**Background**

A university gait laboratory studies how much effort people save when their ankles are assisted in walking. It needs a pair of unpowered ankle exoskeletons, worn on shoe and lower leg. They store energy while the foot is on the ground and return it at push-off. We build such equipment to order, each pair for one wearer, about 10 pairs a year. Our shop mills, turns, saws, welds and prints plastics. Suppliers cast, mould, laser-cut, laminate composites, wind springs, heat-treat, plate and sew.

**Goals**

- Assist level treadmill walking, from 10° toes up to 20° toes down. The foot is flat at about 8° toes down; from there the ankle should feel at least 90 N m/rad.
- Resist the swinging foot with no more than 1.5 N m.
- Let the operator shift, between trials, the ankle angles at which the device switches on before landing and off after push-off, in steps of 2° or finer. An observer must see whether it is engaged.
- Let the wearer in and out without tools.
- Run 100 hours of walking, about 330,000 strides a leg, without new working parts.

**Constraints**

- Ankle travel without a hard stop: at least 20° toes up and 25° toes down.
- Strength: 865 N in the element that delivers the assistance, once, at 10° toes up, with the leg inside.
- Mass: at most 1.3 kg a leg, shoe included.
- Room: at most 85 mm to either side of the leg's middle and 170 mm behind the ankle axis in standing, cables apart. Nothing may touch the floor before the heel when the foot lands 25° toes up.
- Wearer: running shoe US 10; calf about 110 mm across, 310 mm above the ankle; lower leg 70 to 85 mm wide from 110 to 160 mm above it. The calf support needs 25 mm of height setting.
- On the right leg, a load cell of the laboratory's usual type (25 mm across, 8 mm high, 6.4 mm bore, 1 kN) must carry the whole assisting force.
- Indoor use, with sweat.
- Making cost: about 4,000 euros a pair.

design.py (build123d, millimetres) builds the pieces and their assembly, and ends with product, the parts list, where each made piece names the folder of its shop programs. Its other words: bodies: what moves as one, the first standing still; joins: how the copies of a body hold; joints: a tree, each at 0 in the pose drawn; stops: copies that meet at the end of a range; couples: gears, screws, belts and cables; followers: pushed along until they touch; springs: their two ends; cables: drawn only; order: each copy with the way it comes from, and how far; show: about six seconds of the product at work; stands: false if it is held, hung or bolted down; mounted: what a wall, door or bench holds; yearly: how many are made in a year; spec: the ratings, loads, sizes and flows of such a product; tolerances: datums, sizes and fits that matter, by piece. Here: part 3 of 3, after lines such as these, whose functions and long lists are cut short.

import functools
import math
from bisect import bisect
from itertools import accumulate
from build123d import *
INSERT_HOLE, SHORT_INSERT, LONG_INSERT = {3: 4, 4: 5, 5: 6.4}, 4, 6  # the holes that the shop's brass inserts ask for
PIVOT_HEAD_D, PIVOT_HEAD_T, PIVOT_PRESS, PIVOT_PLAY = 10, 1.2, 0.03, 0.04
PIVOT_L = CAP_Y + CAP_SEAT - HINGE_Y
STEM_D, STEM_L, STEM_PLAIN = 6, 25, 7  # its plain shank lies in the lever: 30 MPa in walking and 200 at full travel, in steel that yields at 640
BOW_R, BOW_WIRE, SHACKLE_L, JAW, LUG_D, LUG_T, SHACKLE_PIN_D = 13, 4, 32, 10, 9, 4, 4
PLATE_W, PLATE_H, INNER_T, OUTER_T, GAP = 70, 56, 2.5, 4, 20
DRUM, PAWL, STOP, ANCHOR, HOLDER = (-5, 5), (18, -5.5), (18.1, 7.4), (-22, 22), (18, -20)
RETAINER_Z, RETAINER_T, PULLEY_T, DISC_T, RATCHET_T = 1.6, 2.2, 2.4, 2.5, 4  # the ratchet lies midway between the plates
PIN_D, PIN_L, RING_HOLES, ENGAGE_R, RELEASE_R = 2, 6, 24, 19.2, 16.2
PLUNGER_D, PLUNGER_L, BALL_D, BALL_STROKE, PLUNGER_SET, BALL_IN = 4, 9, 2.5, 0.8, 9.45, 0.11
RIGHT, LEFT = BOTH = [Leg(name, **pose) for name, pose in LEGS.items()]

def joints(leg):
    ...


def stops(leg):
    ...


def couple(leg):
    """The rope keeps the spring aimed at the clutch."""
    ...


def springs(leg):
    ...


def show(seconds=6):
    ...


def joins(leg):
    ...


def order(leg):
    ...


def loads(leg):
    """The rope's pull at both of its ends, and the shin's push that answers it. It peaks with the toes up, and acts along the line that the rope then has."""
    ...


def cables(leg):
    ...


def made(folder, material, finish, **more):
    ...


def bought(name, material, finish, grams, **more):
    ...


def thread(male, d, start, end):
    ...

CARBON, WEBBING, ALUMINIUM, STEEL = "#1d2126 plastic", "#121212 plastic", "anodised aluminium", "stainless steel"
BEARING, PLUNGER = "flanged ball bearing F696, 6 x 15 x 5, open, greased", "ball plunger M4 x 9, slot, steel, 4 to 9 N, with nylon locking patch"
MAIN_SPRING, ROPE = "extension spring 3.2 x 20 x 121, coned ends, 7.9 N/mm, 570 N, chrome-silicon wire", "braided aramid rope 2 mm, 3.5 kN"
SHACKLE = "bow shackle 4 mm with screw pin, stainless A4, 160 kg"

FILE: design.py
TIMING_PIN = bought("slotted headless screw with shank M2 x 6, ISO 2342, 45H, with nylon locking patch", "hardened steel, 45 HRC", "blackened steel", 0.14,
                    threads=[thread(True, PIN_D, (0, 0, DISC_T), (0, 0, 0))])

product = {
    "name": "Unpowered ankle exoskeleton with spring and ratchet clutch, a pair",
    "yearly": 10,
    "pieces": {
        "Calf shell": made("calf_shell", "PA12", CARBON),
        "Shin shell": made("shin_shell", "PA12", "#232b33 plastic"),
        "Clutch saddle": made("clutch_saddle", "PA12", "#161718 plastic"),
        "Calf liner": made("calf_liner", "foam", "#3a3a3a plastic"),
        "Shin liner": made("shin_liner", "foam", "#3a3a3a plastic"),
        "Bar pad": made("bar_pad", "foam", "#3a3a3a plastic"),
        "Cuff strap": made("cuff_strap", "fabric", WEBBING),
        "Strap doubler": made("strap_doubler", "fabric", WEBBING),
        "Lower band": made("lower_band", "fabric", WEBBING),
        "Upper band": made("upper_band", "fabric", WEBBING),
        "Side bar": made("side_bar", "aluminium 7075-T6", ALUMINIUM),
        "Upper leaf": made("upper_leaf", "aluminium 7075-T6", ALUMINIUM),
        "Lower leaf": made("lower_leaf", "aluminium 7075-T6", ALUMINIUM),
        "Thrust washer": made("thrust_washer", "acetal (POM)", "white plastic"),
        "Pivot": made("pivot", "stainless steel 303", STEEL, threads=[thread(False, 3, (0, 0, PIVOT_L), (0, 0, -PIVOT_HEAD_T))]),
        "Hinge cap": made("hinge_cap", "aluminium 6061-T6", ALUMINIUM),
        "Right foot frame": made("right_foot_frame", "PA12", "#141516 plastic"),
        "Left foot frame": made("left_foot_frame", "PA12", "#141516 plastic"),
        "Heel plate": made("heel_plate", "aluminium 7075-T6", ALUMINIUM),
        "Heel lever": made("heel_lever", "alloy steel 42CrMo4", "zinc steel"),
        "Inner plate": made("inner_plate", "aluminium 6061-T6", ALUMINIUM),
        "Outer plate": made("outer_plate", "acrylic", "clear"),
        "Side spacer": made("side_spacer", "aluminium 6061-T6", ALUMINIUM),
        "Drum shaft": made("drum_shaft", "stainless steel 303", STEEL),
        "Pawl shaft": made("pawl_shaft", "stainless steel 303", STEEL),
        "Retainer": made("retainer", "aluminium 6061-T6", ALUMINIUM),
        "Pulley": made("pulley", "aluminium 7075-T6", ALUMINIUM),
        "Timing disc": made("timing_disc", "aluminium 7075-T6", ALUMINIUM),
        "Ratchet": made("ratchet", "alloy steel 42CrMo4", "blackened steel"),
        "Pawl": made("pawl", "case-hardening steel 16MnCr5", "blackened steel"),
        "Detent holder": made("detent_holder", "aluminium 6061-T6", ALUMINIUM),
        # A light shoe in the wearer's size is built into each foot frame, and a cobbler's sole goes under both
        **{f"{hand} shoe": bought(f"running shoe, US 10, {hand.lower()}", "fabric", "#7d7873 plastic", 210) for hand in ("Right", "Left")},
        **{f"{hand} sole": bought(f"running shoe sole, US 10, {hand.lower()}", "foam", "#e4e2dd plastic", 100) for hand in ("Right", "Left")},
        "Right main spring": bought(MAIN_SPRING, "spring steel", "#2f7a2c paint", 99),
        "Left main spring": bought(MAIN_SPRING, "spring steel", "#24352f paint", 99),
        # Loop and knot are the ends of the rope that stands under "cables"; a knot leaves it 1.4 kN
        "Rope loop": bought(f"{ROPE}, tied in a loop", "aramid cord", "#d8d0b8 plastic", 1),
        "Rope knot": bought(f"{ROPE}, stopper knot", "aramid cord", "#d8d0b8 plastic", 0.15),
        "Anchor eye": bought("forged collar eye bolt M6 x 25, eye 16, grade 8, zinc-plated", "alloy steel 42CrMo4", "zinc steel", 19,
                             threads=[thread(True, STEM_D, (0, 0, -STEM_PLAIN), (0, 0, -STEM_L))]),
        "Shackle": bought(SHACKLE, "stainless steel 316", STEEL, 10,
                          threads=[thread(False, SHACKLE_PIN_D, (-JAW / 2, 0, SHACKLE_L), (-JAW / 2 - LUG_T, 0, SHACKLE_L))]),
        "Shackle pin": bought(SHACKLE, "stainless steel 316", STEEL, 3,
                              threads=[thread(True, SHACKLE_PIN_D, (0, 0, -JAW / 2), (0, 0, -JAW / 2 - LUG_T))]),
        "Load cell": bought("through-hole load cell 25 x 8, bore 6.4, 1 kN, with lead", "stainless steel", STEEL, 22),
        "Cell washer": bought("large or penny washer M6, 25 x 1.5, zinc steel", "mild steel S235", "zinc steel", 5.4),
        "Lead marker": bought("clip-on cable marker flag for 2.5 mm", "PVC", "white plastic", 0.2),
        "Lead plug": bought("M8 sensor plug, 4 pins, keyed", "PVC", "white plastic", 5),
        "Buckle": bought("cam buckle 20 mm, screw-on, acetal", "acetal (POM)", "#2a2a2a plastic", 5),
        "Band clip": bought("webbing clip 16 mm, acetal", "acetal (POM)", "#3a3a3a plastic", 1),
        "Stud washer": bought("large washer M4, 4.3 x 12 x 1, black nylon", "PA6", "#161718 plastic", 0.11),
        "Strap washer": bought("large washer ISO7093 M4, 12 x 1, stainless A2", "stainless steel", STEEL, 0.77),
        "Bar insert": bought("headed heat-set insert M5 x 6, head 8, knurl 7.1, for a 6.4 hole", "brass C360", "brass", 0.8, threads=[thread(False, 5, (0, 0, 0), (0, 0, -LONG_INSERT))]),
        "Hinge bush": bought("flanged plain bush 6 x 8 x 4, flange 12, plastic", "filled pa6 with solid lubricant", "dark grey plastic", 0.22),
        "Bearing outer ring": bought(BEARING, "bearing steel", "ground steel", 3.2),
        "Drum bearing inner ring": bought(BEARING, "bearing steel", "ground steel", 1),
        "Pawl bearing inner ring": bought(BEARING, "bearing steel", "ground steel", 1),
        "Detent plunger": bought(PLUNGER, "mild steel", "blackened steel", 0.67, threads=[thread(True, PLUNGER_D, (0, 0, -PLUNGER_L), (0, 0, 0))]),
        "Detent ball": bought(PLUNGER, "hardened steel", "hardened steel", 0.064),
        "Return spring": bought("flat spiral torsion spring 0.4 x 5 x 430, arbor 10, 13 N mm/rad, stainless", "stainless spring steel 301", STEEL, 6.8, flexible=True),
        "Engage pin": TIMING_PIN, "Release pin": TIMING_PIN,
        "Strap screw, thread lock": {"bought": "ISO7380 M4x8", "finish": STEEL},
        **{name: {"bought": size, **({} if size.startswith("INSERT") else {"finish": STEEL})} for size, names in {
            "ISO2338 3x26": ["Stop pin", "Spring post"], "DIN137 M6": ["Wave washer"],
            # Liquid thread lock would craze the acrylic, and would not let the cuff be set again in its slots: those screws have a patch
            "ISO7380 M3x10": ["Housing screw, nylon patch", "Mounting screw, nylon patch"], "ISO7380 M5x10": ["Bar screw, nylon patch"],
            "ISO7380 M4x8": ["Saddle screw, thread lock", "Lower leaf screw, thread lock"],
            "ISO7380 M4x12": ["Upper leaf screw"], "ISO7380 M4x6": ["Shin screw, thread lock"],
            "ISO10642 M3x8": ["Buckle screw, thread lock"], "ISO10642 M3x10": ["Cap screw, thread lock", "Drum screw, thread lock"],
            "ISO10642 M4x10": ["Heel screw, thread lock"], "ISO10511 M4": ["Upper leaf nut"], "ISO7040 M6": ["Eye lock nut"],
            "ISO4032 M8": ["Lever nut, thread lock"],
            "ISO7089 M3": ["Cover washer"], "ISO7089 M5": ["Bar washer"], "ISO7089 M6": ["Eye washer"],
            "INSERT M3x4": ["Buckle insert"], "INSERT M3x5": ["Post insert"], "INSERT M4x4": ["Shin insert", "Saddle insert", "Strap insert"],
            "INSERT M4x6": ["Frame insert"],
        }.items() for name in names},
    },
    "bodies": {"feet": [copy for leg in BOTH for copy in leg.all(*leg.bodies["foot"])],
               **{f"{leg.name} {body}": leg.all(*names) for leg in BOTH for body, names in leg.bodies.items() if body != "foot"}},
    "joins": [join for leg in BOTH for join in joins(leg)],
    "joints": [joint for leg in BOTH for joint in joints(leg)],
    "stops": [stop for leg in BOTH for stop in stops(leg)],
    "couples": [couple(leg) for leg in BOTH],
    "followers": [{"joint": f"{leg.name} detent", "between": leg.all("Detent ball", "Pawl"), "toward": -1} for leg in BOTH],
    "springs": [spring for leg in BOTH for spring in springs(leg)],
    # No supply, motor or board: the cables are the two ropes, and the load cell's lead, which the laboratory's amplifier feeds with 10 V at 30 mA
    "cables": [cable for leg in BOTH for cable in cables(leg)],
    "order": [step for leg in BOTH for step in order(leg)],
    "show": show(),
    "stands": False,
    "mounted": ["Right foot frame-1", "Left foot frame-1"],  # on the wearer's feet
    "tolerances": {plate: {"features": [{"at": [*at, thickness / 2], "size": "JS7"} for at in (DRUM, PAWL)]}  # on the size drawn, this gives 15 N7
                   for plate, thickness in (("Inner plate", INNER_T), ("Outer plate", OUTER_T))},
    "spec": {
        "grams": 2 * (427 + 143 + 76) + 2 * 310 + 2 * 13 + 9 + 33,
        # Frames, clutch and rope must bear this limit once, with the wearer's leg inside; the saddle's ledge still lacks its bar for it,
        # and the spring fitted here ends at 570 N
        "loads": [load for leg in BOTH for load in loads(leg)],
    },
}
